**Kick-off: four-wheel steering ROS chassis**

Inspection firms, teaching labs and small works stores ask us for a mobile base that carries their own equipment and goes where a car-like robot can't. We'll build a four-wheel-drive, four-wheel-steer chassis. It must drive like a car, crab, move straight sideways and spin in place.

**Targets**
- Volume: 150 a year. Build cost: at most 5,000 euros, parts and labour.
- Payload: 50 kg, spread over the top. Customers' kits fix with slot 8 T-nuts (DIN 508), which must slide the full length.
- Width: at most 750 mm with the wheels at any steering angle. Length: at most 850 mm. Loading surface: at most 400 mm above the floor.
- Mass: at most 70 kg with battery, so that a small lift table handles it.
- Clearance: 80 mm under the belly, with the suspension at any point.
- Speed: 1.5 m/s on the flat. It climbs a 10 degree ramp and crosses 15 mm thresholds fully loaded.
- Wheels turn from straight ahead to sideways in under 1 s.
- Running time: 2 h at an average draw of 200 W. The battery is exchanged with the payload in place.
- Payload supply: 12 V, 150 W. It and the host link (CAN) stay alive after an emergency stop.
- Emergency stop: IEC 60204-1, category 1, at rest within 1 m from full speed.
- Parking: it holds on a 5 degree ramp with the power off, including after a sudden power failure.
- Environment: workshops and dry paved yards, dust and sun, 0 to 40 °C. No rain or washing down.

Processes and suppliers are open. We have no budget for large tooling. Please come back with a layout, the load cases behind it and an honest list of what falls short.

## Design

**What the wheels must do**

I size at the limits: 70 kg of chassis plus 50 kg of payload, so 120 kg and 294 N a wheel. A 10 degree ramp takes 204 N, and 2% rolling resistance another 24 N. On a 170 mm tyre that is 228 × 0.085 / 4 = 4.8 N m a wheel. A 15 mm threshold puts its edge 48 mm ahead of the axle, so a front wheel that lifts itself needs 294 × 0.048 = 14 N m for a moment.

A 24 V hub motor rated 6 N m, with 18 N m peak, covers both. At 200 rpm it gives 1.78 m/s. A separate motor with a gearbox in the leg would add shafts and seals at every corner; the hub motor sends only a cable upward.

For strength I take about 640 N at the axle for a threshold at walking pace, and 1 kN for a hard knock.

**Ninety degrees each way is enough**

A wheel that reverses needs only ±90 degrees to point anywhere, so no slip ring is needed. The steering axes stand 494 mm apart across and 514 mm along, each through its tyre's middle. Spinning in place needs 46 degrees. The wheel's cable rises through a hollow shaft; a quarter turn spread over 0.46 m of loose lead is about 200 degrees a metre, against the 360 it bears.

**Keeping the steering under the deck**

A gear motor on top of the steering shaft is the simplest drive. The bearings and the encoder end 304.5 mm above the floor and the motor with its gearbox is 144 mm long, so the stack would reach at least 448 mm and break the 400 mm limit. It would also block the cable. I hang the gear motor through the base plate beside the axis and drive the shaft with a 16 mm AT5 belt.

Turning a standing wheel takes about 0.9 × 294 × 0.027 = 7 N m, with the load taken at the tyre's edges. The motor gives 0.32 N m × 25 × 2 × 0.88 = 14 N m at the wheel. The driver limits the peak to 25 N m, which is 25 / 0.0382 = 654 N in a belt rated 750 N. The axis is held to 180 degrees a second. A catalogue gear motor and belt also cost less than a hollow-shaft servo.

Two 32005 X taper rollers, back to back, carry the leg. Their load centres lie 26 mm apart. With 1 kN at the axle the lower one takes 1 × 211.5 / 26 = 8.1 kN, against a static rating of 32 kN. The shaft is C45 in an aluminium housing. A hardened pin stops it near 95 degrees, which protects the cable, and an absolute encoder on the shaft makes homing unnecessary.

**A short suspension that keeps the wheel upright**

The leg swings round with the wheel and has to pass the bay, so I keep the links short, at 33 mm. One such arm would tilt the wheel by its whole 44 degree swing. Two parallel pairs, 72 mm apart, keep it upright and give about 25 mm of travel.

Each pair of 7075 links is screwed to two ground stainless pins and forms a stiff frame in polymer bushes. Two shocks a leg have 13.4 N/mm springs preloaded 5 mm, 134 N together. They stay fully or almost fully out when the chassis is empty, and payload sinks them about 5 mm of 23.

The leg is a 3 mm S355 channel welded to an 8 mm top plate. At 600 a year a casting would be possible, but it needs patterns and as much machining. Laser, brake and weld need no tooling.

**One plate carries everything**

The base plate is 8 mm 6061, 595 × 632 mm. A threshold puts about 117 N m into a corner; I estimate 130 MPa there, still to be tested. Four folded ribs stand on it and carry the deck and two extruded rails. Payload goes from the rails through the ribs into the plate, 245 N a rail. The rail screws' heads lie below the slot's floor, so T-nuts slide over them. The rails' lips are 5 mm thick, because a DIN 508 nut's neck is 4 mm high: on 3 mm lips it would stand 1 mm proud, and the payload would need shims beside each nut.

**The battery goes underneath**

A 25.6 V, 25 Ah iron phosphate pack holds 640 Wh. It is 95 mm high, and only 60 mm lies between plate and deck. Above the plate it would lift the rails almost to 400 mm and take the room of the drivers and the controller. Instead it lies on a drawer in a tunnel under the plate and slides 260 mm out of the right side. Pushing it home mates its connector, and the shut door holds it there. The fuses face the left door.

**Stopping without friction brakes**

The stop button opens the drivers' run line. They brake at 2 m/s² and set the wheels to an X. A hardware timer then drops the contactor, and relays short the motors' phases. The controller and the 12 V converter are fed ahead of the contactor, so they stay alive. The load is 66 A rated and 121 A peak; the pack gives 75 A, and 150 A for 10 s. Friction brakes would cover a sudden power failure, but they add cost and width at each wheel. I have left them out so far; the consequence and the remedy stand below.

**How 150 a year shapes the pieces**

Deck, ribs, boxes, doors, drawer and brackets are laser-cut and folded. Rails are sawn from extrusion; carriers and leg caps are milled; shafts, housings and collars are turned. The shock saddles and door pulls are printed nylon. Only the wheel cover is moulded, in a tool without slides. Motors, drivers, bearings, belts, dampers, hinges, latches and connectors are bought.

**Building and servicing it**

Each steering cartridge is built on the bench, dropped into its seat and screwed from below. Gear motors and belts follow, then ribs, electronics, and the fuse panel, which is plugged in while it hangs open. Legs and wheels come next, then the tunnel with its drawer, the boxes and doors, and last deck, rails and side plates. Wheel cables are clipped to the carrier, hang in a U that takes up the travel, and run up the channel's back. Leads to the deck have 200 mm of slack, and the stop button sits on its own bracket, so it stays wired with the deck off.

**Check against the brief**

- Driving modes: met; ±90 degrees at all four wheels.
- Payload 50 kg: carried by the layout; proof load to be tested.
- T-nuts: met; they slide the full length, and their 4 mm necks end 1 mm below the top of the 5 mm lips, so they clamp without shims.
- Width: met; 604 mm over the side screws, about 666 mm over the tyres at the worst steering angle.
- Length: met; 735 mm over the stop button.
- Loading surface: met; 355 mm. The data socket's cap stands 1.5 mm higher, and its tether, an antenna or a plug higher still, so a flat payload plate needs a cut-out there.
- Mass: estimated 61 kg; to be weighed.
- Belly clearance: met; 121 mm under the hinges, 97 mm at full bump. The legs beside the wheels come down to 30 mm there, still above a 15 mm threshold.
- Speed: met; 1.78 m/s.
- Ramp: met; 4.8 of 6 N m.
- Threshold: torque suffices; grip to be tested.
- Steering time: 0.5 s plus ramps; to be tested.
- Running time: met; 640 / 200 = 3.2 h.
- Battery exchange: met, but the door's latch needs a coin and the strap's two nuts a spanner.
- Payload supply: met; 12 V, 15 A, alive after a stop, as is the host link.
- Emergency stop: 1.78² / (2 × 2) = 0.8 m by calculation; to be tested.
- Parking: after a normal switch-off the X should hold it; to be tested, since nothing locks the steering without power. Missed after a sudden power failure with the wheels straight: the shorted motors let it creep, at an estimated 5 cm/s on 5 degrees. Before release, the two rear wheels must get spring-applied brakes that close without power and hold the loaded chassis; their width and cost have to be worked out.
- Environment: dust, sun, heat and cold down to 0 °C to be tested; the body is not sealed against rain.
- Cost: not costed; parts and labour must be priced against the 5,000 euros. Catalogue drives, folded sheet and the absence of large tools serve it; the brakes will add to it.

The model still lacks the rear wheels' brakes.

Two more points: an empty chassis has hardly any droop travel, so a wheel can lift over a hollow, and springs with less preload have still to be worked out; and the large sheets need their edges brushed by hand.

design.py (build123d, millimetres) builds the pieces and their assembly, and ends with product, the parts list, where each made piece names the folder of its shop programs. Its other words: bodies: what moves as one, the first standing still; joins: how the copies of a body hold; joints: a tree, each at 0 in the pose drawn; stops: copies that meet at the end of a range; loops: pins that close a linkage; couples: gears, screws, belts and cables; rolls: how it runs on the floor; springs: their two ends; cables: drawn only; order: each copy with the way it comes from, and how far; show: about six seconds of the product at work; along: threaded on before the wire is fixed; carries: the load of its use; yearly: how many are made in a year; spec: the ratings, loads, sizes and flows of such a product; drives: what moves each axis; tools: tool points with their payload. Part 1 of 4:

FILE: design.py
"""Four-wheel-steer, four-wheel-drive robot chassis for 50 kg. X runs across, the front is at -Y, the floor at Z = 0."""
from math import asin, atan2, cos, degrees, dist, hypot, radians, sin, tan

from build123d import *


# ---------------------------------------------------------------- Body
LENGTH, WIDTH, DECK_Z = 706, 600, 335
SKIN, SKIN_RADIUS = 2, 2
EDGE = 0.3  # the break on cut edges
DECK_TOP_Y, NOSE_TOP_Z, NOSE_LOW_Z = 331, 303, 278
SIDE_LOW_Y, SIDE_LOW_Z = 301, 251
DECK_HALF = WIDTH / 2 - SKIN
DECK_FLANGE, DECK_FLANGE_Y = 22, 318
MIDDLE_SCREW_Y, END_SCREW_Y, SIDE_SCREW_Z = 98, 302, 323.5
SCREW_ROWS_Y = (-END_SCREW_Y, -MIDDLE_SCREW_Y, MIDDLE_SCREW_Y, END_SCREW_Y)
SILL_SCREW_Y, SILL_SCREW_Z = 82, 259
SILL_HOLE = 5.5  # takes up the folding tolerance of ribs and deck
RAIL_X, RAIL_LENGTH, RAIL_WIDTH, RAIL_HEIGHT = 252, 625, 40, 20
RAIL_SLOT, RAIL_LIP, RAIL_ROOM, RAIL_FLOOR = 8.2, 5, 20, 6  # slot 8, for series 30 and 40 T-nuts; the lips are thicker than a DIN 508 nut's 4 mm neck
RAIL_PORT, RAIL_PORT_X = 5, 15
RAIL_HEAD_HOLE, RAIL_SEAT = 10, 3  # the heads lie under the slot's floor, so that DIN 508 nuts slide over them
FITTING_Y, ANTENNA_X, DATA_SOCKET_X, POWER_SOCKET_X = 272, -24, 21, 69
PANEL_THREAD, ANTENNA_THREAD, PANEL_PLAY = 22, 12, 0.3
STOP_BUTTON_Z, STOP_BRACKET_WIDTH, STOP_BRACKET_TOP, STOP_BRACKET_FOOT, STOP_NOTCH_PLAY = 282.5, 60, 297, 70, 0.5  # in the middle of the tail
STOP_BUTTON_HEIGHT, STOP_BUTTON_DEPTH, STOP_BRACKET_SCREWS = 29, 30, [(x, y) for x in (-20, 20) for y in (291, 308)]
CLEAR = {2.5: 2.9, 3: 3.4, 4: 4.5, 5: 5.5, 6: 6.6}  # clearance holes, ISO 273 medium
CLINCH = {4: (5.4, 7.9), 5: (6.4, 8.7)}  # shank and body of self-clinching nuts

# ---------------------------------------------------------------- Frame
BASE_Z, BASE_THICK, BASE_WIDTH, BASE_LENGTH = 265, 8, 595, 632  # a leg's 117 N m at a threshold bends a corner to 130 MPa
BASE_TOP = BASE_Z + BASE_THICK
RIB_LENGTH, RIB_FLANGE, RIB_SCREW_INSET, END_RIB_FOOT = 580, 24, 14, 390
RIB_HEIGHT = DECK_Z - SKIN - BASE_TOP
MIDDLE_RIB_SCREWS_X, END_RIB_SCREWS_X = (-215, -70, 70, 215), (-175, -60, 60, 175)
GROMMET_HOLE, GROMMET_BORE, GROMMET_RIM = 25, 20, 30
STEERING_LEAD_X, MIDDLE_LEAD_X, RIB_GROMMET_Z = 100, 20, 308
MOTOR_GROMMET_X, BASE_GROMMET_Y, LEAD_SLOT_X, LEAD_SLOT_LENGTH = 40, 150, 74, 110
SILL_LENGTH, SILL_WIDTH, SILL_HEIGHT, SILL_FIXING_Y = 200, 15, 12, 60
SILL_X = DECK_HALF - SILL_WIDTH / 2

# ---------------------------------------------------------------- Bay
BAY_SHEET, BAY_RADIUS, BAY_Z, BAY_FLANGE, SEAM = 1.5, 1.5, 130, 18, 0.2
BOX_X, BOX_Y, TUNNEL_Y = 136, 260, 130
BAY_FLANGE_Z, BAY_SCREW_OFFSET = BASE_Z - BAY_SHEET, 10
DOOR_FOOT_X, DOOR_LEAN, DOOR_RETURN = 217, 15, 24
DOOR_FOOT_Z, DOOR_TOP_Z = BAY_Z - BAY_SHEET, BASE_Z - 1
DOOR_SCREW_X, DOOR_SCREW_Y, DOOR_NUT_ROOM, DOOR_SWING = 203, 70, 12, 90  # each door folds down on a hinge under the floor
HINGE_X, HINGE_LENGTH, HINGE_LEAF, HINGE_KNUCKLE, HINGE_KNUCKLES, HINGE_SCREW_X = 189, 245, 22, 5, 7, 176
HINGE_Z = BAY_Z - HINGE_KNUCKLE / 2
LATCH_Z, LATCH_THREAD, LATCH_GRIP, LATCH_CAM, LATCH_SQUARE, LATCH_SLOT = 243, 12, 12, (12, 24, 2), 4.8, (7, 50)  # behind the side plate; its cam turns up into the base plate
TUNNEL_TAB_X, TUNNEL_WINDOW, TUNNEL_WINDOW_Z = 158, (110, 44), 215
PULL_Z, PULL_CENTRES, PULL_LENGTH, PULL_HEIGHT, PULL_THICK, PULL_LIP = 208, 66, 96, 26, 6, 15
MAIN_SWITCH_AT, CHARGE_SOCKET_AT, CHARGE_FUSE_AT, FUSE_THREAD = (20, 218), (-30, 215), (-30, 170), 12  # x and z on the rear wall

# ---------------------------------------------------------------- Battery drawer behind the right door, fuse panel behind the left one
BATTERY, BATTERY_PLAY, FLOOR_Z = (300, 160, 95), 0.5, BAY_Z + BAY_SHEET
TRAY_HALF, TRAY_WALL, TRAY_FRONT, TRAY_LIP, TRAY_GRIP, TRAY_TRAVEL = 102, 25, 16, 11, (30, 100), 260
TRAY_END = BATTERY[0] / 2 + BATTERY_PLAY + BAY_SHEET
PAD, PAD_Y, PAD_SQUEEZE, DOOR_PAD_Z = (25, 50, 5), 62, 1.5, 147  # foam under the strap, and on the door, which holds the drawer home
BATTERY_Z, STRAP_HEIGHT = FLOOR_Z + BAY_SHEET, BATTERY[2] + PAD[2] - PAD_SQUEEZE
STRAP_X, STRAP_WIDTH, STRAP_STUD_Y, STRAP_FOOT_Y = -75, 60, 91, 98.5
PEG_D, PEG_LENGTH, LOCATOR_X, OUT_STOP_Y = 7.1, 10, 130, 94  # clinched standoffs locate the pack and stop the drawer
OUT_STOP_X = TRAY_END - BAY_SHEET - TRAY_TRAVEL - PEG_D / 2
GUIDE_LENGTH, GUIDE_PLAY, GUIDE_LIP_Y, GUIDE_FOOT_Y, GUIDE_SCREW_X, GUIDE_SCREW_Y = 376, 0.5, 86, 122, 60, 114
GUIDE_TOP = TRAY_WALL + GUIDE_PLAY + BAY_SHEET
PANEL_WIDTH, PANEL_FLANGE, PANEL_SCREWS = 170, 20, [(TRAY_END + 11, y) for y in (-72, 72)]  # the panel is the drawer's end stop
CONNECTOR, CONNECTOR_Z, CONNECTOR_STUDS, CONNECTOR_NOSE, CONNECTOR_WIPE = (44, 26, 20), 168, [(0, -19), (0, 19)], (40, 18), 8
FUSE_BLOCK, FUSE_BLOCK_Z, FUSE_BLOCK_STUDS, FUSE_WINDOW, FUSE_ROW = (130, 60, 30), 224, [(-60, -16), (60, -16)], (108, 21), 20

# ---------------------------------------------------------------- Axes. A corner's own X points outward from its steering axis.
TRACK, WHEELBASE, STEER_RANGE = 494, 514, 90
TYRE_D, TYRE_WIDTH = 170, 54
AXLE_Z = TYRE_D / 2
CORNERS = {"front right": (-1, -1), "front left": (1, -1), "rear right": (-1, 1), "rear left": (1, 1)}

# ---------------------------------------------------------------- Leg and suspension
LEG_WIDTH, LEG_SHEET, LEG_BACK_X, LEG_DEPTH, LEG_FOOT_Z = 60, 3, -81, 27, 55
LEG_RADIUS = 6
ARM_LOW_Z, ARM_TOP_Z, ARM_TIP_X, ARM_BLEND = 233, 246, -25, 26  # the cap continues the arm, since a brake folds no deeper channel
TOP_PLATE_THICK, CAP_BACK_X = 8, ARM_TIP_X + SEAM
CAP_HEIGHT, CAP_BORE, CAP_RECESS, CAP_RECESS_DEPTH = ARM_TOP_Z - ARM_LOW_Z, 16, 11, 7
LEG_SCREW_R, LEG_PILOT, LEG_DOWEL = 19, 20, 5
CABLE_BUSH_LENGTH, CABLE_BUSH_FLANGE, CABLE_BUSH_PLAY = CAP_HEIGHT, 2.5, 0.1  # captive between cap and shaft
INNER_PIVOT_X, PIVOT_SPACING = -66.5, 72
LINK_LENGTH, LINK_DROOP, LINK_WIDTH, LINK_THICK, LINK_BORE = 33, 27, 14, 4, 5.3
# Two links are screwed tight to the ends of two pins and make a stiff frame. It turns in bushes 56 apart
PIVOT_D, PIVOT_PLAY, PIVOT_TAP_DEPTH, BUSH_D, BUSH_FLANGE_D, BUSH_FLANGE, BUSH_END_PLAY = 8, 0.04, 10, 10, 15, 1, 0.15
BUSH_SPAN, SPOT_FACE_D = 59.2, 16  # the bushes' flanges lie on the carrier's sides, and in the channel on spot faces that are cut to this span after welding
PIVOT_LENGTH, LEG_BUSH_LENGTH, CARRIER_BUSH_LENGTH = BUSH_SPAN + 2 * (BUSH_FLANGE + BUSH_END_PLAY), 4, 10
OUTER_PIVOT_X = INNER_PIVOT_X + LINK_LENGTH * cos(radians(LINK_DROOP))
LINK_DROP = LINK_LENGTH * sin(radians(LINK_DROOP))
OUTER_PIVOTS = [(OUTER_PIVOT_X, AXLE_Z + side * PIVOT_SPACING / 2) for side in (1, -1)]
INNER_PIVOTS = [(INNER_PIVOT_X, z + LINK_DROP) for _, z in OUTER_PIVOTS]
SHOCK_TOP, SHOCK_Y = (INNER_PIVOT_X, 236), 15
SHOCK_LENGTH = dist(SHOCK_TOP, OUTER_PIVOTS[0])
SHOCK_LEAN = degrees(asin((OUTER_PIVOT_X - INNER_PIVOT_X) / SHOCK_LENGTH))
SHOCK_STROKE, BUFFER_HEIGHT, BUFFER_SQUEEZE = 23, 5, 2  # unladen, the preload holds the shocks fully or almost fully out
SHOCK_BOLT_D, EYE_WIDTH, EYE_PLAY, DAMPER_D, DAMPER_PITCH, DAMPER_END = 6, 8, 0.2, 15, 1, 50
UPPER_EYE_D, LOWER_EYE_D = 11, 14  # the upper eye is 13.6 over its corners and passes the collars' 14 mm thread crests
SPRING_D, SPRING_WIRE, SPRING_COILS, SPRING_FITTED, SPRING_FREE, SPRING_TOP = 22, 3, 9, 64, 69, 14
COLLAR_THICK = 3  # two collars on each shock lock each other
SADDLE_X, SADDLE_Z, SADDLE_PLAY, WELD_LEG = -61, 231.5, 0.2, 4  # the saddle's front and underside
CARRIER_IN, CARRIER_OUT, CARRIER_BODY, LUG = 12, 14, 48, 16  # from the outer pivots inward and outward
CARRIER_HEIGHT, EYE_SLOT, EYE_SLOT_DEPTH, FORK_LEAD_IN = PIVOT_SPACING + LUG, 9, 19, 1
AXLE_D, AXLE_FLAT, CLAMP_FLOOR, CLAMP_THICK, CLAMP_HEIGHT, CLAMP_NOTCH = 16, 6.5, 5, 10, 37, 38
CLAMP_WIDTH, CLAMP_TAP_DEPTH = 20, 13
CLAMP_X = CLAMP_WIDTH / 2 - CARRIER_IN  # inboard, so that a 10 mm bit holder passes the tyre
CLAMP_SCREWS = [(CLAMP_X + x, z) for x in (-5, 5) for z in (-13, 13)]
WHEEL_CABLE_D, CLIP_REACH, CLIP_WIDTH, CLIP_THICK, CLIP_MOUTH, CLIP_TAP_DEPTH = 6, 11, 10, 0.8, 4.5, 8
LOOP_Y, CARRIER_CLIP_Z, AXLE_NOTCH = 21, 19, 8  # the wheel's cable hangs in a U between a clip on the carrier and one in the channel
CARRIER_CLIP, LEG_CLIPS = (CLIP_REACH - LOOP_Y, CARRIER_CLIP_Z), [(LOOP_Y - CLIP_REACH, 120), (-CLIP_REACH, 192)]  # y and z of their screws

# ---------------------------------------------------------------- Hub wheel, along its axle from the tyre's middle
RIM_D, RIM_BORE, RIM_IN, RIM_OUT, BELL_NOSE = 118, 107, -19, 22, 28
TYRE_HOLES, TYRE_HOLE_D, TYRE_HOLE_R, TREAD_BLOCKS, TREAD_GROOVE = 18, 11, 70.5, 36, 1
TREAD_ROWS = [(0, 0, 0, 0, 1.4), (10.75, 0.5, 15, 4, 1.6), (-10.75, 0.5, 15, -4, 1.6), (21.3, 0, 0, 22, 3.6), (-21.3, 0, 0, -22, 3.6)]  # place, stagger, skew, tilt, depth
STATOR_TEETH, MAGNETS, STACK, STATOR_D, STATOR_BORE, AXLE_END = 27, 30, 22, 94, 60, -50
TOOTH_R, TOOTH_WIDTH = 39, 5  # the stack is of thin insulated electrical steel
BACK_COVER_THICK, BACK_SCREW_R = 3, 56.25
COVER_D, COVER_HEIGHT, COVER_WALL, COVER_GAP = 110, 12, 2.2, 0.3
COVER_HEXAGON, COVER_RING, COVER_SPOKE, COVER_RELIEF, COVER_TURN = 24, 40, 8, 0.5, -36
COVER_SCREW_R, COVER_BOSS_D, COVER_RECESS_D, COVER_SEAT = 13.5, 8, 5.5, 2.3  # the recess is the DIN 974 counterbore for M2.5
COVER_BOSS_Z = BELL_NOSE - RIM_OUT - COVER_GAP

# ---------------------------------------------------------------- Steering cartridge, in heights above the floor
BEARING_BORE, BEARING_D, BEARING_WIDTH, CUP_WIDTH, BEARING_GAP = 25, 47, 15, 11.5, 3  # the spacer between the cones is ground to set the preload
JOURNAL_D, BEARING_SEAT_D = 25.01, 46.98  # k6 and N7
SHAFT_Z, SHAFT_FLANGE_D, SHAFT_FLANGE, SHAFT_BORE, SHAFT_PILOT_LENGTH = ARM_TOP_Z + TOP_PLATE_THICK, 60, 7, 14, 5  # the wheel's 13 mm plug passes the bore
SEAL_BORE, SEAL_WIDTH = 30, 5
HOUSING_Z = SHAFT_Z + SHAFT_FLANGE + 1
LOWER_BEARING_Z = HOUSING_Z + SEAL_WIDTH
UPPER_BEARING_Z = LOWER_BEARING_Z + BEARING_WIDTH + BEARING_GAP
ENCODER_Z, ENCODER_HUB, ENCODER_SCREW_R, ENCODER_TAP_DEPTH = UPPER_BEARING_Z + BEARING_WIDTH, 4.5, 27.25, 6
HOUSING_TOP, HOUSING_D, HOUSING_SHOULDER = ENCODER_Z + 0.5, 62, 42
SPIGOT_D, SPIGOT_PLAY, HOUSING_FLANGE_D, HOUSING_FLANGE, HOUSING_SCREW_R = 64, 0.05, 94, 12, 40
STOP_PIN_D, STOP_PIN_LENGTH, STOP_PIN_PROUD, STOP_PIN_R, STOP_PIN_DEPTH = 4.01, 20, 6, 28, 15  # 4 m6
STOP_PIN_HOLE = 3.98
STOP_RELIEF_R, STOP_RELIEF_WIDTH, STOP_RELIEF_ANGLE = 29.5, 8, 92
PULLEY_Z, PULLEY_WEB, PULLEY_FLANGE, PULLEY_FLANGE_D, PULLEY_FACE, PULLEY_RECESS = ENCODER_Z + ENCODER_HUB, 12, 1.5, 80, 17.5, 50
NUT_Z, NUT_HEIGHT, NUT_PITCH = PULLEY_Z + PULLEY_WEB, 7, 1.5  # KM5, M25x1.5
SHAFT_TOP, THREAD_RELIEF, THREAD_RELIEF_D = NUT_Z + NUT_HEIGHT, 3, 22.7
KEY_WIDTH, KEY_HEIGHT, KEY_SEAT, KEY_HUB = 8, 5, 3.1, 2  # DIN 6885-3, the low key for a 25 mm shaft
PINION_KEY, PINION_KEY_HUB = 5, 2.3  # DIN 6885-1, 5 x 5
SLIDE_PLAY, SPACER_PLAY, CHAMFER = 0.03, 0.1, 0.5

# ---------------------------------------------------------------- Steering drive: 16 AT5/500 steel-cord belt and a 60 frame gear motor
BELT_PITCH, BELT_WIDTH, BELT_BACK, PITCH_LINE, BELT_SPAN, BELT_ANGLE = 5, 16, 1.5, 0.61, 159, 15
PULLEY_TEETH, PINION_TEETH, GROOVE_WIDTH, GROOVE_DEPTH, GROOVE_FLANK, GEARBOX_RATIO = 48, 24, 2.7, 1.1, 25, 25
PULLEY_R, PINION_R = (teeth * BELT_PITCH / radians(360) - PITCH_LINE for teeth in (PULLEY_TEETH, PINION_TEETH))
BELT_Z, PINION_FACE = PULLEY_Z + PULLEY_FLANGE, 17.5  # the belt rides on the large pulley's flange, between those of the small one
MOTOR_X, MOTOR_Y = TRACK / 2 - BELT_SPAN * cos(radians(BELT_ANGLE)), WHEELBASE / 2 - BELT_SPAN * sin(radians(BELT_ANGLE))
GEARBOX_Z, GEARBOX_D, GEARBOX_LENGTH, GEARBOX_PILOT, GEARBOX_SCREW_R, GEARBOX_SHAFT = 293, 60, 72, 40, 26, 14
MOTOR_D, MOTOR_LENGTH, MOTOR_HOLE, PINION_Z, PINION_SCREW_Z = 57, 72, 66, 298, 4
BRACKET_SHEET, BRACKET_LENGTH, BRACKET_INSIDE, BRACKET_WIDTH, BRACKET_SLOT, BRACKET_WASHER = 3, 64, 70, 124, 9.5, 1
BRACKET_STUDS, STUD_D, STUD_LENGTH = [(x, y) for x in (-20, 20) for y in (-53, 53)], 5, 20
JACK_BLOCK, JACK_X, JACK_LENGTH = (15, 32, 12), 49.5, 30  # its screw pushes the gearbox away from the steering axis
JACK_FIXINGS = [(JACK_X, -10), (JACK_X, 10)]

# ---------------------------------------------------------------- Electrics on the base plate: size, and screws from the unit's middle
UNIT_FOOT = 3.5
WHEEL_DRIVER, WHEEL_DRIVER_X, WHEEL_DRIVER_SCREWS = (150, 97, 31), 205, [(x, y) for x in (-65, 65) for y in (-54, 54)]
STEERING_DRIVER, STEERING_DRIVER_AT, STEERING_DRIVER_SCREWS = (86, 30, 52), (193, 144), [(-30, 21), (30, -21)]  # it stands on its long edge
RELAY, RELAY_Y, RELAY_SCREWS = (70, 36, 26), 62, [(-20, 13), (20, -13)]
CONTACTOR, CONTACTOR_AT, CONTACTOR_SCREWS = (64, 40, 44), (8, 215), [(-27, 0), (27, 0)]
CONVERTER, CONVERTER_AT, CONVERTER_SCREWS = (74, 74, 32), (0, -235), [(-32, 0), (32, 0)]
RECEIVER, RECEIVER_AT, RECEIVER_SCREWS = (56, 24, 15), (10, 262), [(-15, -17), (15, 17)]
CHOPPER, CHOPPER_AT, CHOPPER_SCREWS = (100, 36, 25), (0, -105), [(-45, 13), (45, -13)]  # under the plate, which cools it
POST_LENGTH, GUIDE_CLIP_Y, GUIDE_CLIP_D = 50, 205, 8  # a loose clip on a post keeps each wheel's cable off the pulley
POST_TOP = BASE_TOP + POST_LENGTH
BOARD, BOARD_AT, STANDOFF_D, STANDOFF_LENGTH = (130, 64, 1.6), (-22, 0), 4.2, 16
BOARD_SCREWS, BOARD_Z = [(x, y) for x in (-60, 60) for y in (-27, 27)] + [(0, 0)], BASE_Z + STANDOFF_LENGTH
BOARD_PLUGS = {"supply": (50, 26), "coil": (36, 26), "rear relay": (22, 26), "charging": (9, 26), "stop": (-4, 26), "host": (-18, 26), "radio": (-33, 26),
               "CAN right": (-30, -26), "CAN left": (3, -26), "front relay": (22, -26)}

# Keyed plugs by their sections, and each unit's sockets: the plug or "stud" for a cable lug, the face, and two measures on that face.
PLUGS = {"Power plug": (15, 9), "Motor plug": (11, 7), "Supply plug": (10, 6), "Signal plug": (8, 5)}
PLUG_LENGTH, PLUG_KEY, SOCKET_DEPTH, SOCKET_WALL, SOCKET_GRIP, TERMINAL_D, TERMINAL_LENGTH = 16, 1.5, 6, 1, 0.02, 10, 8
WHEEL_SOCKETS = {"supply": ("Power plug", "-X", 13, 21), "CAN": ("Signal plug", "-X", -13, 21),
                 **{f"{name} {side}": socket for side in (-1, 1) for name, socket in (
                     ("motor", ("Motor plug", "+Y" if side > 0 else "-Y", -20, 18)), ("relay", ("Motor plug", "-X", 38 * side, 9)), ("CAN", ("Signal plug", "-X", 38 * side, 22)))}}
STEERING_SOCKETS = {"motor": ("Motor plug", "-X", 0, 9), "encoder": ("Signal plug", "-X", 0, 21), "supply": ("Supply plug", "-X", 0, 32), "CAN": ("Signal plug", "-X", 0, 42),
                    "axis encoder": ("Signal plug", "+X", 0, 12)}
RELAY_SOCKETS = {"phases -1": ("Motor plug", "-X", 0, 9), "phases 1": ("Motor plug", "+X", 0, 9), "coil": ("Signal plug", "top", 0, 0)}
CONTACTOR_SOCKETS = {"in": ("stud", "-Y", -6, 29), "out": ("stud", "-Y", 12, 32), "coil": ("Signal plug", "-Y", 25, 20)}
CONVERTER_SOCKETS = {"in": ("Supply plug", "+Y", 10, 20), "out": ("Supply plug", "+Y", 26, 20)}
RECEIVER_SOCKETS = {"signal": ("Signal plug", "-X", 0, 9), "antenna": ("Signal plug", "top", -15, -6)}
CHOPPER_SOCKETS = {"bus": ("Power plug", "+X", 0, 14)}
CONNECTOR_SOCKETS = {"plus": ("stud", "+X", 0, 13), "minus": ("stud", "-X", 0, 13), "charging": ("Supply plug", "top", 0, 0)}
FUSE_SOCKETS = {"plus": ("stud", "back", 0, FUSE_ROW), "minus": ("stud", "-X", 0, 13), "live": ("Supply plug", "+X", FUSE_ROW, 13), "chopper": ("Power plug", "-X", FUSE_ROW, 13),
                "logic": ("Supply plug", "back", 25, FUSE_ROW), "converter": ("Supply plug", "back", -25, FUSE_ROW),
                **{f"wheels {side}": ("Power plug", "back", 13 * side, FUSE_ROW) for side in (-1, 1)},
                **{corner: ("Supply plug", "back", sy * (47 if sx > 0 else 36), FUSE_ROW) for corner, (sx, sy) in CORNERS.items()}}
SWITCH_BODY, SWITCH_STUDS = (44, 44, 30), {"in": (10, 10), "out": (-10, -10), "live": (10, -10)}

ON_FLOOR, HANGING = (Align.CENTER, Align.CENTER, Align.MIN), (Align.CENTER, Align.CENTER, Align.MAX)


# ================================================================ Places and patterns
def around(radius, count, start=0):
    return [(radius * cos(radians(start + 360 * k / count)), radius * sin(radians(start + 360 * k / count))) for k in range(count)]


def quartered(*points):
    return [(sx * x, sy * y) for sx, sy in CORNERS.values() for x, y in points]


def placed(places, points):
    """The plan positions of a pattern at each of the places."""
    return [tuple((place * Pos(x, y)).position)[:2] for place in places for x, y in points]


def door_x(z):
    return DOOR_FOOT_X + (z - DOOR_FOOT_Z) * tan(radians(DOOR_LEAN))


SIDES = [Rot(0, 0, 0), Rot(0, 0, 180)]
LEGS = [Pos(sx * TRACK / 2, sy * WHEELBASE / 2) * Rot(0, 0, 90 - 90 * sx) for sx, sy in CORNERS.values()]
MOTORS = [Pos(sx * MOTOR_X, sy * MOTOR_Y) * Rot(0, 0, degrees(atan2(sy * sin(radians(BELT_ANGLE)), sx * cos(radians(BELT_ANGLE))))) for sx, sy in CORNERS.values()]
WHEEL_DRIVERS = [side * Pos(WHEEL_DRIVER_X, 0) for side in SIDES]
STEERING_DRIVERS = [Pos(x, y) * Rot(0, 0, 180 * (x < 0)) for x, y in quartered(STEERING_DRIVER_AT)]
RELAYS = [Pos(0, side * RELAY_Y) for side in (-1, 1)]
PULL_FACE, LATCH_FACE, DOOR_PAD_FACE = (Pos(door_x(z), 0, z) * Rot(0, 90 + DOOR_LEAN, 0) * Rot(0, 0, 90) for z in (PULL_Z, LATCH_Z, DOOR_PAD_Z))
LATCH_SLOT_X = (LATCH_FACE * Pos(0, LATCH_CAM[1], -LATCH_GRIP)).position.X - LATCH_SLOT[0] / 2  # the cam bears on its outer wall
PANEL_STUDS = [(y, CONNECTOR_Z + z) for y, z in CONNECTOR_STUDS] + [(y, FUSE_BLOCK_Z + z) for y, z in FUSE_BLOCK_STUDS]
RIB_GROMMETS_X = [side * x for side in (-1, 1) for x in (MIDDLE_LEAD_X, STEERING_LEAD_X, TRACK / 2)]
HOUSING_SCREWS, LEG_SCREWS, GEARBOX_SCREWS = around(HOUSING_SCREW_R, 6, 30), around(LEG_SCREW_R, 4, 45), around(GEARBOX_SCREW_R, 4, 45)
ENCODER_SCREWS, COVER_SCREWS, BACK_SCREWS = around(ENCODER_SCREW_R, 2), around(COVER_SCREW_R, 3, COVER_TURN + 60), around(BACK_SCREW_R, 6)
BOX_SCREWS = [(side * x, y) for side in (-1, 1) for x, y in ((BOX_X + BAY_SCREW_OFFSET, 175), (BOX_X + BAY_SCREW_OFFSET, 240), (78, BOX_Y + BAY_SCREW_OFFSET))]
TUNNEL_SCREWS = quartered((175, TUNNEL_Y + BAY_SCREW_OFFSET), (218, TUNNEL_Y + BAY_SCREW_OFFSET))
BAY_SCREWS = placed(SIDES, BOX_SCREWS) + TUNNEL_SCREWS
DOOR_SCREWS, HINGE_SCREWS = ([(x, -y), (x, y)] for x, y in ((DOOR_SCREW_X, DOOR_SCREW_Y), (HINGE_SCREW_X, GUIDE_SCREW_Y)))
GUIDE_SCREWS, GUIDE_NUTS = quartered((GUIDE_SCREW_X, GUIDE_SCREW_Y)), [(side * x, GUIDE_SCREW_Y) for side in (-1, 1) for x in (GUIDE_SCREW_X, HINGE_SCREW_X)]
STRAP_STUDS, LOCATORS, OUT_STOPS = ([(x, y), (x, -y)] for x, y in ((STRAP_X, STRAP_STUD_Y), (LOCATOR_X, (BATTERY[1] + PEG_D) / 2 + BATTERY_PLAY), (OUT_STOP_X, OUT_STOP_Y)))
SILL_FIXINGS = quartered((SILL_X, SILL_FIXING_Y))
RAIL_SCREWS = [(x, y) for y in SCREW_ROWS_Y for x in (-RAIL_X, RAIL_X)]
RIB_SCREWS = [(x, y) for y in SCREW_ROWS_Y for x in (END_RIB_SCREWS_X if abs(y) == END_SCREW_Y else MIDDLE_RIB_SCREWS_X)]
BASE_GROMMETS = quartered((MOTOR_GROMMET_X, BASE_GROMMET_Y)) + [(0, BASE_GROMMET_Y)]
UNIT_SCREWS = (placed(WHEEL_DRIVERS, WHEEL_DRIVER_SCREWS) + placed(STEERING_DRIVERS, STEERING_DRIVER_SCREWS) + placed(RELAYS, RELAY_SCREWS)
               + placed([Pos(*CONTACTOR_AT)], CONTACTOR_SCREWS) + placed([Pos(*CONVERTER_AT)], CONVERTER_SCREWS) + placed([Pos(*RECEIVER_AT)], RECEIVER_SCREWS))
CHOPPER_PLACE = Pos(*CHOPPER_AT, BASE_Z) * Rot(180, 0, 0)
POSTS = [Pos(x, y) * Rot(0, 0, 180 * (x < 0)) for x, y in quartered((TRACK / 2 + CLIP_REACH, GUIDE_CLIP_Y))]
STANDOFFS = placed([Pos(*BOARD_AT)], BOARD_SCREWS)
STEERING_SEATS = placed(LEGS, [(0, 0)])
BASE_TAPPED = {4: BAY_SCREWS + UNIT_SCREWS + STOP_BRACKET_SCREWS + placed([CHOPPER_PLACE], CHOPPER_SCREWS) + placed(MOTORS, JACK_FIXINGS)}
BASE_DRILLED = {STANDOFF_D: STANDOFFS, CLEAR[4]: RIB_SCREWS + SILL_FIXINGS + PANEL_SCREWS + placed(POSTS, [(0, 0)]), STUD_D: placed(MOTORS, BRACKET_STUDS), CLEAR[6]: placed(LEGS, HOUSING_SCREWS)}


# ================================================================ Sketch helpers
def folded(line, thickness, radius):
    """The section of a folded sheet: one face follows the line, and the metal lies to its left."""
    line = [Vector(*p) for p in line]
    ways = [(b - a).normalized() for a, b in zip(line, line[1:])]
    lefts = [Vector(-w.Y, w.X) for w in ways]
    pairs = list(zip([lefts[0], *lefts], [*lefts, lefts[-1]]))
    other = [p + (a + b) * (thickness / (1 + a.dot(b))) for p, (a, b) in zip(line, pairs)]
    with BuildSketch() as section:
        Polygon(*line, *other[::-1], align=None)
        for p, q, (a, b) in list(zip(line, other, pairs))[1:-1]:
            outside, inside = (p, q) if a.cross(b).Z > 0 else (q, p)
            fillet(section.vertices().sort_by_distance(inside)[0], radius)
            fillet(section.vertices().sort_by_distance(outside)[0], radius + thickness)
    return section.sketch


def turned(profile):
    """A half section of (radius, z) points, to revolve about Z."""
    with BuildSketch(Plane.XZ) as section:
        Polygon(*profile, align=None)
    return section.sketch


def tube_profile(bore, outside, low, high):
    return [(bore / 2, low), (outside / 2, low), (outside / 2, high), (bore / 2, high)]


def circles(points, diameter, plane=Plane.XY):
    with BuildSketch(plane) as pattern:
        with Locations(*points):
            Circle(diameter / 2)
    return pattern.sketch


def toothed(radius, teeth):
    """The outline of an AT5 pulley."""
    root, mouth = GROOVE_WIDTH / 2, GROOVE_WIDTH / 2 + 2 * GROOVE_DEPTH * tan(radians(GROOVE_FLANK))
    with BuildSketch() as wheel:
        Circle(radius)
        with PolarLocations(radius, teeth):
            Polygon((-GROOVE_DEPTH, -root), (GROOVE_DEPTH, -mouth), (GROOVE_DEPTH, mouth), (-GROOVE_DEPTH, root), align=None, mode=Mode.SUBTRACT)
    return wheel.sketch


def bore_mouths(piece, diameter, y):
    """The round edges of that size on the two faces at +-y."""
    return piece.edges().filter_by(GeomType.CIRCLE).filter_by(lambda e: abs(2 * e.radius - diameter) < 1e-3 and abs(abs(e.arc_center.Y) - y) < 1e-3)


def cut_edges(sheet, thickness):
    """The outline of a sheet on both its faces. It is broken on the flat blank, so a piece that is not yet broken is what the laser cuts."""
    beside = {}
    for face in sheet.faces():
        for edge in face.outer_wire().edges():
            beside.setdefault(edge, []).append(face.normal_at(edge @ 0.5))
    return [edge for edge, normals in beside.items() if len(normals) == 2 and abs(normals[0].dot(normals[1])) < 0.5 and abs(edge.length - thickness) > 0.01]


def ring(bore, outside, height):
    with BuildPart() as piece:
        revolve(turned(tube_profile(bore, outside, 0, height)), Axis.Z)
    return piece.part


# ================================================================ Body
def make_deck(broken=True):
    nose = [(LENGTH / 2, NOSE_LOW_Z), (LENGTH / 2, NOSE_TOP_Z), (DECK_TOP_Y, DECK_Z)]
    flat_half = DECK_HALF - SKIN - SKIN_RADIUS
    with BuildPart() as deck:
        extrude(Plane.YZ * folded(nose + [(-y, z) for y, z in nose[::-1]], SKIN, SKIN_RADIUS), DECK_HALF, both=True)
        with Locations(*[side * Pos(flat_half - 1, 0, DECK_Z) for side in SIDES]):  # room for the side flanges and their reliefs
            Box(10, 2 * (DECK_FLANGE_Y + SKIN), 10, align=(Align.MIN, Align.CENTER, Align.CENTER), mode=Mode.SUBTRACT)
        for side in SIDES:
            extrude(side * (Plane.XZ * folded([(DECK_HALF, DECK_Z - DECK_FLANGE), (DECK_HALF, DECK_Z), (flat_half - 5, DECK_Z)], SKIN, SKIN_RADIUS)), DECK_FLANGE_Y, both=True)
        with Locations((0, LENGTH / 2, STOP_BRACKET_TOP + STOP_NOTCH_PLAY)):  # the tail lifts off over the stop button's bracket
            Box(STOP_BRACKET_WIDTH + 2 * STOP_NOTCH_PLAY, 4 * SKIN, DECK_Z, align=HANGING, mode=Mode.SUBTRACT)
        extrude(circles([(y, SIDE_SCREW_Z) for y in SCREW_ROWS_Y], CLINCH[4][0], Plane.YZ), WIDTH, both=True, mode=Mode.SUBTRACT)
        for points, diameter in ((RAIL_SCREWS, CLEAR[5]), ([(ANTENNA_X, FITTING_Y)], ANTENNA_THREAD + PANEL_PLAY), ([(DATA_SOCKET_X, FITTING_Y), (POWER_SOCKET_X, FITTING_Y)], PANEL_THREAD + PANEL_PLAY)):
            extrude(circles(points, diameter, Plane.XY.offset(DECK_Z)), -SKIN, mode=Mode.SUBTRACT)
        if broken:
            chamfer(cut_edges(deck, SKIN), EDGE)
    return deck.part


def make_stop_bracket():
    """Screwed under the base plate, so the stop button stays wired when the deck is off."""
    tail, foot = LENGTH / 2, BASE_Z - SKIN
    with BuildPart() as bracket:
        extrude(Plane.YZ * folded([(tail - STOP_BRACKET_FOOT, foot), (tail, foot), (tail, STOP_BRACKET_TOP)], SKIN, SKIN_RADIUS), STOP_BRACKET_WIDTH / 2, both=True)
        extrude(circles(STOP_BRACKET_SCREWS, CLEAR[4], Plane.XY.offset(foot)), SKIN, mode=Mode.SUBTRACT)
        extrude(circles([(0, STOP_BUTTON_Z)], PANEL_THREAD + PANEL_PLAY, Plane.XZ.offset(-tail)), SKIN, mode=Mode.SUBTRACT)
    return bracket.part


def make_side_plate(broken=True):
    end = [(SIDE_LOW_Y, SIDE_LOW_Z), (LENGTH / 2, NOSE_LOW_Z), (LENGTH / 2, NOSE_TOP_Z), (DECK_TOP_Y, DECK_Z)]
    with BuildPart() as plate:
        with BuildSketch(Plane.YZ) as outline:
            Polygon(*end, *[(-y, z) for y, z in end[::-1]], align=None)
            fillet(outline.vertices(), SKIN + SKIN_RADIUS)
            with Locations(*[(y, SIDE_SCREW_Z) for y in SCREW_ROWS_Y]):
                Circle(CLEAR[4] / 2, mode=Mode.SUBTRACT)
            with Locations((-SILL_SCREW_Y, SILL_SCREW_Z), (SILL_SCREW_Y, SILL_SCREW_Z)):
                Circle(SILL_HOLE / 2, mode=Mode.SUBTRACT)
        extrude(amount=SKIN)
        if broken:
            chamfer(cut_edges(plate, SKIN), EDGE)
    return plate.part


def rail_section():
    lip_z = RAIL_HEIGHT - RAIL_LIP
    slot = [(RAIL_SLOT / 2, RAIL_HEIGHT), (RAIL_SLOT / 2, lip_z), (RAIL_ROOM / 2, lip_z), (RAIL_ROOM / 2, lip_z - 3.5), (5.5, RAIL_FLOOR)]
    half = [(RAIL_WIDTH / 2, 0), (RAIL_WIDTH / 2, RAIL_HEIGHT), *slot]
    with BuildSketch() as section:
        Polygon(*half, *[(-x, z) for x, z in half[::-1]], align=None)
        fillet(section.vertices(), 0.8)
        with Locations((-RAIL_PORT_X, RAIL_HEIGHT / 2), (RAIL_PORT_X, RAIL_HEIGHT / 2)):
            Circle(RAIL_PORT / 2, mode=Mode.SUBTRACT)
    return section.sketch


def make_rail():
    screws = [(0, y) for y in SCREW_ROWS_Y]
    with BuildPart() as rail:
        extrude(Plane.XZ * rail_section(), RAIL_LENGTH / 2, both=True)
        chamfer([edge for end in rail.faces().filter_by(Axis.Y) for edge in end.outer_wire().edges()], EDGE)
        extrude(circles(screws, CLEAR[5]), RAIL_HEIGHT, mode=Mode.SUBTRACT)
        extrude(circles(screws, RAIL_HEAD_HOLE, Plane.XY.offset(RAIL_HEIGHT)), RAIL_SEAT - RAIL_HEIGHT, mode=Mode.SUBTRACT)  # counterbores, through the lips
    return rail.part


# ================================================================ Frame
def make_base_plate(broken=True):
    with BuildPart() as plate:
        with BuildSketch():
            RectangleRounded(BASE_WIDTH, BASE_LENGTH, 6)
            openings = {SPIGOT_D: STEERING_SEATS, MOTOR_HOLE: placed(MOTORS, [(0, 0)]), GROMMET_HOLE: BASE_GROMMETS}
            for diameter, points in (*openings.items(), *BASE_TAPPED.items(), *BASE_DRILLED.items()):
                with Locations(*points):
                    Circle(diameter / 2, mode=Mode.SUBTRACT)
            with Locations((LEAD_SLOT_X, 0)):  # the fuse block's leads come up here
                SlotCenterToCenter(LEAD_SLOT_LENGTH - GROMMET_BORE, GROMMET_HOLE, rotation=90, mode=Mode.SUBTRACT)
            with Locations((-LATCH_SLOT_X, 0), (LATCH_SLOT_X, 0)):  # for the doors' latches
                SlotOverall(*LATCH_SLOT[::-1], rotation=90, mode=Mode.SUBTRACT)
        extrude(amount=BASE_THICK)
        if broken:
            chamfer(cut_edges(plate, BASE_THICK), EDGE)
    return plate.part


def rib(screws_x, grommets_x, broken, foot=None):
    """A channel across the body. Its screws lie on Y = 0, its web toward +Y."""
    web, tip = RIB_SCREW_INSET, RIB_SCREW_INSET - RIB_FLANGE
    with BuildPart() as channel:
        extrude(Plane.YZ * folded([(tip, 0), (web, 0), (web, RIB_HEIGHT), (tip, RIB_HEIGHT)], SKIN, SKIN_RADIUS), RIB_LENGTH / 2, both=True)
        if foot:  # the lower flange stops short of the steering housings
            with Locations(*[side * Pos(foot / 2, 0) for side in SIDES]):
                Box(RIB_LENGTH, 2 * RIB_FLANGE, SKIN + SKIN_RADIUS + 1, align=(Align.MIN, Align.CENTER, Align.MIN), mode=Mode.SUBTRACT)
        extrude(circles([(x, 0) for x in screws_x], CLINCH[4][0]), SKIN, mode=Mode.SUBTRACT)
        extrude(circles([(-RAIL_X, 0), (RAIL_X, 0)], CLINCH[5][0], Plane.XY.offset(RIB_HEIGHT)), -SKIN, mode=Mode.SUBTRACT)
        extrude(circles([(x, RIB_GROMMET_Z - BASE_TOP) for x in grommets_x], GROMMET_HOLE, Plane.XZ), RIB_FLANGE, both=True, mode=Mode.SUBTRACT)
        if broken:
            chamfer(cut_edges(channel, SKIN), EDGE)
    return channel.part


def make_end_rib(broken=True):
    return rib(END_RIB_SCREWS_X, [0], broken, END_RIB_FOOT)


def make_middle_rib(broken=True):
    return rib(MIDDLE_RIB_SCREWS_X, RIB_GROMMETS_X, broken)


def make_sill_bar():
    with BuildPart() as bar:
        Box(SILL_WIDTH, SILL_LENGTH, SILL_HEIGHT)
        extrude(circles([(0, -SILL_FIXING_Y), (0, SILL_FIXING_Y)], 4), SILL_HEIGHT, both=True, mode=Mode.SUBTRACT)
        extrude(circles([(-SILL_SCREW_Y, 0), (SILL_SCREW_Y, 0)], 4, Plane.YZ), SILL_WIDTH, both=True, mode=Mode.SUBTRACT)
    return bar.part


# ================================================================ Bay
def bay_hat(half):
    side = [(half, BAY_Z), (half, BAY_FLANGE_Z), (half + BAY_FLANGE, BAY_FLANGE_Z)]
    return folded([(-x, z) for x, z in side[::-1]] + side, BAY_SHEET, BAY_RADIUS)


def end_box(broken, fittings=()):
    """The box round two steering motors: floor, two sides and an end wall toward +Y."""
    relief = BAY_SHEET + BAY_RADIUS + 1.5
    with BuildPart() as box:
        extrude(Plane.XZ.offset(-TUNNEL_Y - SEAM) * bay_hat(BOX_X), BOX_Y - BAY_SHEET - TUNNEL_Y - 2 * SEAM, dir=(0, 1, 0))
        with Locations((0, BOX_Y, BAY_Z)):
            Box(3 * BOX_X, 2 * relief, 2 * relief, mode=Mode.SUBTRACT)
        wall = [(BOX_Y - 20, BAY_Z), (BOX_Y, BAY_Z), (BOX_Y, BAY_FLANGE_Z), (BOX_Y + BAY_FLANGE, BAY_FLANGE_Z)]
        extrude(Plane.YZ * folded(wall, BAY_SHEET, BAY_RADIUS), BOX_X - relief, both=True)
        with Locations((0, BOX_Y - BAY_SHEET / 2, BAY_Z + relief)):  # the end wall covers the edges of the sides
            Box(2 * BOX_X, BAY_SHEET, BASE_Z - BAY_Z - 2 * relief, align=ON_FLOOR)
        extrude(circles(BOX_SCREWS, CLEAR[4], Plane.XY.offset(BASE_Z)), -BAY_SHEET, mode=Mode.SUBTRACT)
        for at, neck in fittings:
            extrude(circles([at], neck + PANEL_PLAY, Plane.XZ.offset(-BOX_Y)), BAY_SHEET, mode=Mode.SUBTRACT)
        if broken:
            in_seam = [edge for edge in box.edges().filter_by_position(Axis.Y, BOX_Y - BAY_SHEET - 2 * SEAM, BOX_Y - BAY_SHEET + SEAM) if abs(edge.center().X) > BOX_X - 2 * BAY_SHEET]
            chamfer([edge for edge in cut_edges(box, BAY_SHEET) if edge not in in_seam], EDGE)
    return box.part


def make_front_box(broken=True):
    return end_box(broken)


def make_rear_box(broken=True):
    return end_box(broken, [(MAIN_SWITCH_AT, PANEL_THREAD), (CHARGE_SOCKET_AT, PANEL_THREAD), (CHARGE_FUSE_AT, FUSE_THREAD)])


def make_battery_tunnel():
    low, high = BAY_Z + 4.5, BASE_Z - 4.5
    edge = lambda z: door_x(z) - BAY_SHEET / cos(radians(DOOR_LEAN)) - SEAM
    end = [(DOOR_FOOT_X - 4, BAY_Z - 1), (DOOR_FOOT_X - 4, low), (edge(low), low), (edge(high), high), (edge(high), BASE_TOP), (TUNNEL_TAB_X, BASE_TOP), (TUNNEL_TAB_X, high)]
    with BuildPart() as tunnel:
        extrude(Plane.YZ * bay_hat(TUNNEL_Y), WIDTH / 2, both=True)
        with BuildSketch(Plane.XZ):
            Polygon(*end, *[(-x, z) for x, z in end[::-1]], align=None)
            with Locations((0, TUNNEL_WINDOW_Z)):
                RectangleRounded(*TUNNEL_WINDOW, 10, mode=Mode.SUBTRACT)
        extrude(amount=BOX_Y, both=True, mode=Mode.INTERSECT)
        for points, diameter, z in ((TUNNEL_SCREWS, CLEAR[4], BAY_FLANGE_Z), (GUIDE_SCREWS + PANEL_SCREWS + placed(SIDES, HINGE_SCREWS), CLEAR[4], BAY_Z),
                                    (placed(SIDES, DOOR_SCREWS), DOOR_NUT_ROOM, BAY_Z)):
            extrude(circles(points, diameter, Plane.XY.offset(z)), BAY_SHEET, mode=Mode.SUBTRACT)
    return tunnel.part


def make_door(broken=True):
    line = [(DOOR_FOOT_X - DOOR_RETURN, DOOR_FOOT_Z), (DOOR_FOOT_X, DOOR_FOOT_Z), (door_x(DOOR_TOP_Z), DOOR_TOP_Z)]
    with BuildPart() as door:
        extrude(Plane.XZ * folded(line, BAY_SHEET, BAY_RADIUS), TUNNEL_Y, both=True)
        extrude(circles(DOOR_SCREWS, CLINCH[4][0], Plane.XY.offset(DOOR_FOOT_Z)), BAY_SHEET, mode=Mode.SUBTRACT)
        extrude(circles(around(PULL_CENTRES / 2, 2), CLINCH[5][0], Plane(PULL_FACE)), 5, both=True, mode=Mode.SUBTRACT)
        extrude(circles([(0, 0)], LATCH_THREAD + PANEL_PLAY, Plane(LATCH_FACE)), 5, both=True, mode=Mode.SUBTRACT)
        if broken:
            chamfer(cut_edges(door, BAY_SHEET), EDGE)
    return door.part


def hinge_leaf(side, top, screws):
    """One leaf of a door's hinge, reaching toward that side of the pin. The two leaves take the knuckles in turn."""
    pitch, r, pin_r = HINGE_LENGTH / HINGE_KNUCKLES, HINGE_KNUCKLE / 2, HINGE_KNUCKLE / 4
    knuckles = [(HINGE_X, (k + 0.5) * pitch - HINGE_LENGTH / 2, HINGE_Z) for k in range(HINGE_KNUCKLES)]
    own, other = (knuckles[1::2], knuckles[::2]) if side > 0 else (knuckles[::2], knuckles[1::2])
    with BuildPart() as leaf:
        with Locations((HINGE_X + side * HINGE_LEAF / 2, 0, top)):
            Box(HINGE_LEAF, HINGE_LENGTH, BAY_SHEET, align=HANGING)
        with Locations(*other):
            Box(2 * r + 0.4, pitch + 0.2, 4 * r, mode=Mode.SUBTRACT)
        with Locations(*own):
            Cylinder(r, pitch - 0.2, rotation=(90, 0, 0))
            if side > 0:  # heels that meet the fixed leaf when the door is down
                Box(2 * (r - BAY_SHEET), pitch - 0.2, r + 3.5, align=HANGING)
        with Locations((HINGE_X, 0, HINGE_Z)):
            Cylinder(pin_r + 0.04 * (side > 0), HINGE_LENGTH - 0.2, rotation=(90, 0, 0), mode=Mode.SUBTRACT if side > 0 else Mode.ADD)
        extrude(circles(screws, CLEAR[4], Plane.XY.offset(top)), -BAY_SHEET, mode=Mode.SUBTRACT)
    return leaf.part


def make_fixed_leaf():
    return hinge_leaf(-1, BAY_Z, HINGE_SCREWS)


def make_door_leaf():
    return hinge_leaf(1, DOOR_FOOT_Z, DOOR_SCREWS)


def make_latch_body():
    r, back = LATCH_THREAD / 2, 0.1 - LATCH_GRIP
    with BuildPart() as body:
        revolve(turned([(3.55, back), (r, back), (r, 0), (8, 0), (8, 1.5), (7, 2.5), (5.05, 2.5), (5.05, -1), (3.55, -1)]), Axis.Z)
    return body.part

def make_latch_stem():
    with BuildPart() as stem:
        revolve(turned([(0, -LATCH_GRIP), (3.5, -LATCH_GRIP), (3.5, -0.95), (5, -0.95), (5, 2.5), (0, 2.5)]), Axis.Z)
        with Locations((0, 0, 2.5)):  # for a coin
            Box(2, 10, 2, align=HANGING, mode=Mode.SUBTRACT)
        with Locations((0, 0, -LATCH_GRIP)):  # the square that drives the cam
            Box(LATCH_SQUARE, LATCH_SQUARE, LATCH_CAM[2] - 0.2, align=HANGING)
        extrude(circles([(0, 0)], 3, Plane.XY.offset(-LATCH_GRIP - LATCH_CAM[2])), 8, mode=Mode.SUBTRACT)
    return stem.part


def make_latch_cam():
    width, reach, thick = LATCH_CAM
    with BuildPart() as cam:
        with BuildSketch(Plane.XY.offset(-LATCH_GRIP)):
            with Locations((0, (reach - width / 2) / 2)):
                SlotOverall(reach + width / 2, width, rotation=90)
            Rectangle(LATCH_SQUARE, LATCH_SQUARE, mode=Mode.SUBTRACT)
        extrude(amount=-thick)
    return cam.part


def make_door_pull():
    with BuildPart() as pull:
        with BuildSketch():
            SlotOverall(PULL_LENGTH, PULL_HEIGHT)
        extrude(amount=PULL_THICK)
        fillet(pull.edges().group_by(Axis.Z)[-1], 1.5)
        with BuildSketch(Plane.XZ.offset(-PULL_HEIGHT / 2 + 1.5)) as lip:  # the finger lip along the top
            Trapezoid(PULL_LENGTH - PULL_HEIGHT, PULL_LIP, 65, align=(Align.CENTER, Align.MIN))
            fillet(lip.vertices().group_by(Axis.Y)[-1], 6)
        extrude(amount=4)
        extrude(circles(around(PULL_CENTRES / 2, 2), CLEAR[5]), PULL_THICK, mode=Mode.SUBTRACT)
    return pull.part


def make_battery_tray():
    """The drawer: a pan whose low front wall runs on into a grip, and from there down along the door."""
    relief, grip_z = BAY_SHEET + BAY_RADIUS + 1.5, TRAY_FRONT - BAY_SHEET
    lip = [((2 * BAY_SHEET + PAD[2] - PAD_SQUEEZE) / cos(radians(DOOR_LEAN)) - door_x(FLOOR_Z + z), z) for z in (grip_z - TRAY_LIP, grip_z)]
    with BuildPart() as tray:
        extrude(Plane.YZ * folded([(-TRAY_HALF, TRAY_WALL), (-TRAY_HALF, 0), (TRAY_HALF, 0), (TRAY_HALF, TRAY_WALL)], BAY_SHEET, BAY_RADIUS), TRAY_END - relief, both=True)
        extrude(Plane.XZ * folded([*lip, (-TRAY_END, grip_z), (-TRAY_END, 0), (TRAY_END, 0), (TRAY_END, TRAY_WALL)], BAY_SHEET, BAY_RADIUS), TRAY_HALF - relief, both=True)
        with BuildSketch(Plane.XY.offset(grip_z)):
            with Locations(((lip[1][0] - TRAY_END) / 2, 0)):
                SlotOverall(*TRAY_GRIP[::-1], rotation=90)
        extrude(amount=BAY_SHEET, mode=Mode.SUBTRACT)
        for points, diameter in ((STRAP_STUDS, 4), (LOCATORS, PEG_D)):
            extrude(circles(points, diameter), BAY_SHEET, mode=Mode.SUBTRACT)
    return tray.part


def make_tray_guide():
    """Its lip lies over the tray's wall and keeps the drawn tray from tipping. Either end's hole takes the stop, so one piece serves both sides."""
    web = TRAY_HALF + GUIDE_PLAY
    with BuildPart() as guide:
        extrude(Plane.YZ * folded([(GUIDE_LIP_Y, GUIDE_TOP - BAY_SHEET), (web, GUIDE_TOP - BAY_SHEET), (web, 0), (GUIDE_FOOT_Y, 0)], BAY_SHEET, BAY_RADIUS), GUIDE_LENGTH / 2, both=True)
        extrude(circles(GUIDE_NUTS, CLINCH[4][0]), BAY_SHEET, mode=Mode.SUBTRACT)
        extrude(circles([(-OUT_STOP_X, OUT_STOP_Y), (OUT_STOP_X, OUT_STOP_Y)], PEG_D, Plane.XY.offset(GUIDE_TOP)), -BAY_SHEET, mode=Mode.SUBTRACT)
    return guide.part


def make_battery_strap():
    side = [(BATTERY[1] / 2 + BATTERY_PLAY, STRAP_HEIGHT), (BATTERY[1] / 2 + BATTERY_PLAY, 0), (STRAP_FOOT_Y, 0)]
    with BuildPart() as strap:
        extrude(Plane.YZ * folded([(-y, z) for y, z in side[::-1]] + side, BAY_SHEET, BAY_RADIUS), STRAP_WIDTH / 2, both=True)
        extrude(circles([(0, -STRAP_STUD_Y), (0, STRAP_STUD_Y)], CLEAR[4]), BAY_SHEET, mode=Mode.SUBTRACT)
    return strap.part


def make_fuse_panel():
    tip = TRAY_END + PANEL_FLANGE
    with BuildPart() as panel:
        extrude(Plane.XZ * folded([(tip, BASE_Z), (TRAY_END, BASE_Z), (TRAY_END, FLOOR_Z), (tip, FLOOR_Z)], BAY_SHEET, BAY_RADIUS), PANEL_WIDTH / 2, both=True)
        extrude(circles(PANEL_SCREWS, CLINCH[4][0]), BASE_Z, mode=Mode.SUBTRACT)
        with BuildSketch(Plane.YZ.offset(TRAY_END)):
            with Locations((0, FUSE_BLOCK_Z + FUSE_ROW)):
                RectangleRounded(*FUSE_WINDOW, 2)
            with Locations((0, CONNECTOR_Z)):
                RectangleRounded(CONNECTOR_NOSE[0] + 2, CONNECTOR_NOSE[1] + 2, 2)
            with Locations(*PANEL_STUDS):
                Circle(2)
        extrude(amount=BAY_SHEET, mode=Mode.SUBTRACT)
    return panel.part


def make_battery_pad():
    with BuildPart() as pad:
        Box(*PAD, align=HANGING)
    return pad.part


# ================================================================ Steering
def housing_profiles():
    """Outside and bore as (radius, z), each from the underside up."""
    c, flange_top = CHAMFER, BASE_TOP + HOUSING_FLANGE
    spigot, flange, body, bore, shoulder = (d / 2 for d in (SPIGOT_D - SPIGOT_PLAY, HOUSING_FLANGE_D, HOUSING_D, BEARING_SEAT_D, HOUSING_SHOULDER))
    outside = [(spigot - c, HOUSING_Z), (spigot, HOUSING_Z + c), (spigot, BASE_TOP), (flange - c, BASE_TOP), (flange, BASE_TOP + c), (flange, flange_top - c), (flange - c, flange_top),
               (body, flange_top), (body, HOUSING_TOP - c), (body - c, HOUSING_TOP)]
    inside = [(bore + c, HOUSING_Z), (bore, HOUSING_Z + c), (bore, UPPER_BEARING_Z - BEARING_GAP), (shoulder, UPPER_BEARING_Z - BEARING_GAP), (shoulder, UPPER_BEARING_Z),
              (bore, UPPER_BEARING_Z), (bore, HOUSING_TOP - c), (bore + c, HOUSING_TOP)]
    return outside, inside


def make_steering_housing():
    outside, inside = housing_profiles()
    with BuildPart() as housing:
        revolve(turned(outside + inside[::-1]), Axis.Z)
        extrude(circles(HOUSING_SCREWS, 6, Plane.XY.offset(BASE_TOP)), HOUSING_FLANGE, mode=Mode.SUBTRACT)
        extrude(circles(ENCODER_SCREWS, 2.5, Plane.XY.offset(HOUSING_TOP)), -ENCODER_TAP_DEPTH, mode=Mode.SUBTRACT)
        extrude(circles([(STOP_PIN_R, 0)], STOP_PIN_HOLE, Plane.XY.offset(HOUSING_Z)), STOP_PIN_DEPTH, mode=Mode.SUBTRACT)
        with Locations((STOP_PIN_R, 0, HOUSING_Z + STOP_PIN_DEPTH)):  # the drill's point
            Cone(STOP_PIN_HOLE / 2 - 0.1, 0, 0.29 * STOP_PIN_HOLE, align=ON_FLOOR, mode=Mode.SUBTRACT)
    return housing.part


def shaft_profiles():
    """Outside and bore as (radius, z), each from the leg's end up."""
    c, foot, flange_top, relief_z = CHAMFER, SHAFT_Z - SHAFT_PILOT_LENGTH, SHAFT_Z + SHAFT_FLANGE, NUT_Z - THREAD_RELIEF + 0.5
    pilot, flange, collar, seat, neck = (d / 2 for d in (LEG_PILOT - SLIDE_PLAY, SHAFT_FLANGE_D, SEAL_BORE, JOURNAL_D, BEARING_BORE - SLIDE_PLAY))
    relief, crest, bore = THREAD_RELIEF_D / 2, BEARING_BORE / 2, SHAFT_BORE / 2
    outside = [(pilot - c, foot), (pilot, foot + c), (pilot, SHAFT_Z), (flange - c, SHAFT_Z), (flange, SHAFT_Z + c), (flange, flange_top - c), (flange - c, flange_top), (collar, flange_top),
               (collar, LOWER_BEARING_Z - 1), (collar - 0.4, LOWER_BEARING_Z), (seat, LOWER_BEARING_Z), (seat, ENCODER_Z - 1), (neck, ENCODER_Z), (neck, relief_z),
               (relief, relief_z), (relief, relief_z + THREAD_RELIEF), (crest, relief_z + THREAD_RELIEF), (crest, SHAFT_TOP - 1), (crest - 1, SHAFT_TOP)]
    inside = [(bore + 1, foot), (bore, foot + 1), (bore, SHAFT_TOP - 2), (bore + 2, SHAFT_TOP)]
    return outside, inside


def make_steering_shaft():
    outside, inside = shaft_profiles()
    with BuildPart() as shaft:
        revolve(turned(outside + inside[::-1]), Axis.Z)
        with BuildSketch(Plane.XY.offset(SHAFT_Z)):  # the stop pin runs in this relief
            SlotArc(Edge.make_circle(STOP_RELIEF_R, start_angle=-STOP_RELIEF_ANGLE, end_angle=STOP_RELIEF_ANGLE), STOP_RELIEF_WIDTH)
        extrude(amount=SHAFT_FLANGE, mode=Mode.SUBTRACT)
        extrude(circles(LEG_SCREWS, 6, Plane.XY.offset(SHAFT_Z)), SHAFT_FLANGE, mode=Mode.SUBTRACT)
        extrude(circles([(LEG_SCREW_R, 0)], LEG_DOWEL, Plane.XY.offset(SHAFT_Z)), SHAFT_FLANGE, mode=Mode.SUBTRACT)
        with BuildSketch(Plane.YZ.offset(BEARING_BORE / 2 - KEY_SEAT)):  # keyseat, open at the top
            with Locations((0, SHAFT_TOP)):
                SlotCenterToCenter(2 * (SHAFT_TOP - PULLEY_Z), KEY_WIDTH, rotation=90)
        extrude(amount=KEY_HEIGHT, mode=Mode.SUBTRACT)
    return shaft.part


def make_bearing_spacer():
    with BuildPart() as spacer:
        revolve(turned(tube_profile(BEARING_BORE + SPACER_PLAY, SEAL_BORE, 0, BEARING_GAP)), Axis.Z)
        chamfer(spacer.edges().group_by(Axis.Z)[-1], EDGE)
    return spacer.part


def make_motor_bracket():
    height = GEARBOX_Z - BASE_TOP
    side = [(BRACKET_INSIDE / 2, height), (BRACKET_INSIDE / 2, 0), (BRACKET_WIDTH / 2, 0)]
    with BuildPart() as bracket:
        extrude(Plane.YZ * folded([(-y, z) for y, z in side[::-1]] + side, BRACKET_SHEET, BRACKET_SHEET), BRACKET_LENGTH / 2, both=True)
        with BuildSketch():
            Circle(GEARBOX_PILOT / 2 + 0.15)
            with Locations(*GEARBOX_SCREWS):
                Circle(CLEAR[5] / 2)
            with Locations(*BRACKET_STUDS):  # the slots tension the belt
                SlotOverall(BRACKET_SLOT, CLEAR[5])
        extrude(amount=height + BRACKET_SHEET, mode=Mode.SUBTRACT)
    return bracket.part


def make_jack_block():
    with BuildPart() as block:
        Box(*JACK_BLOCK, align=ON_FLOOR)
        extrude(circles([(0, y) for _, y in JACK_FIXINGS], CLEAR[4]), JACK_BLOCK[2], mode=Mode.SUBTRACT)
        extrude(circles([(0, JACK_BLOCK[2] / 2)], 5, Plane.YZ), JACK_BLOCK[0], both=True, mode=Mode.SUBTRACT)
    return block.part
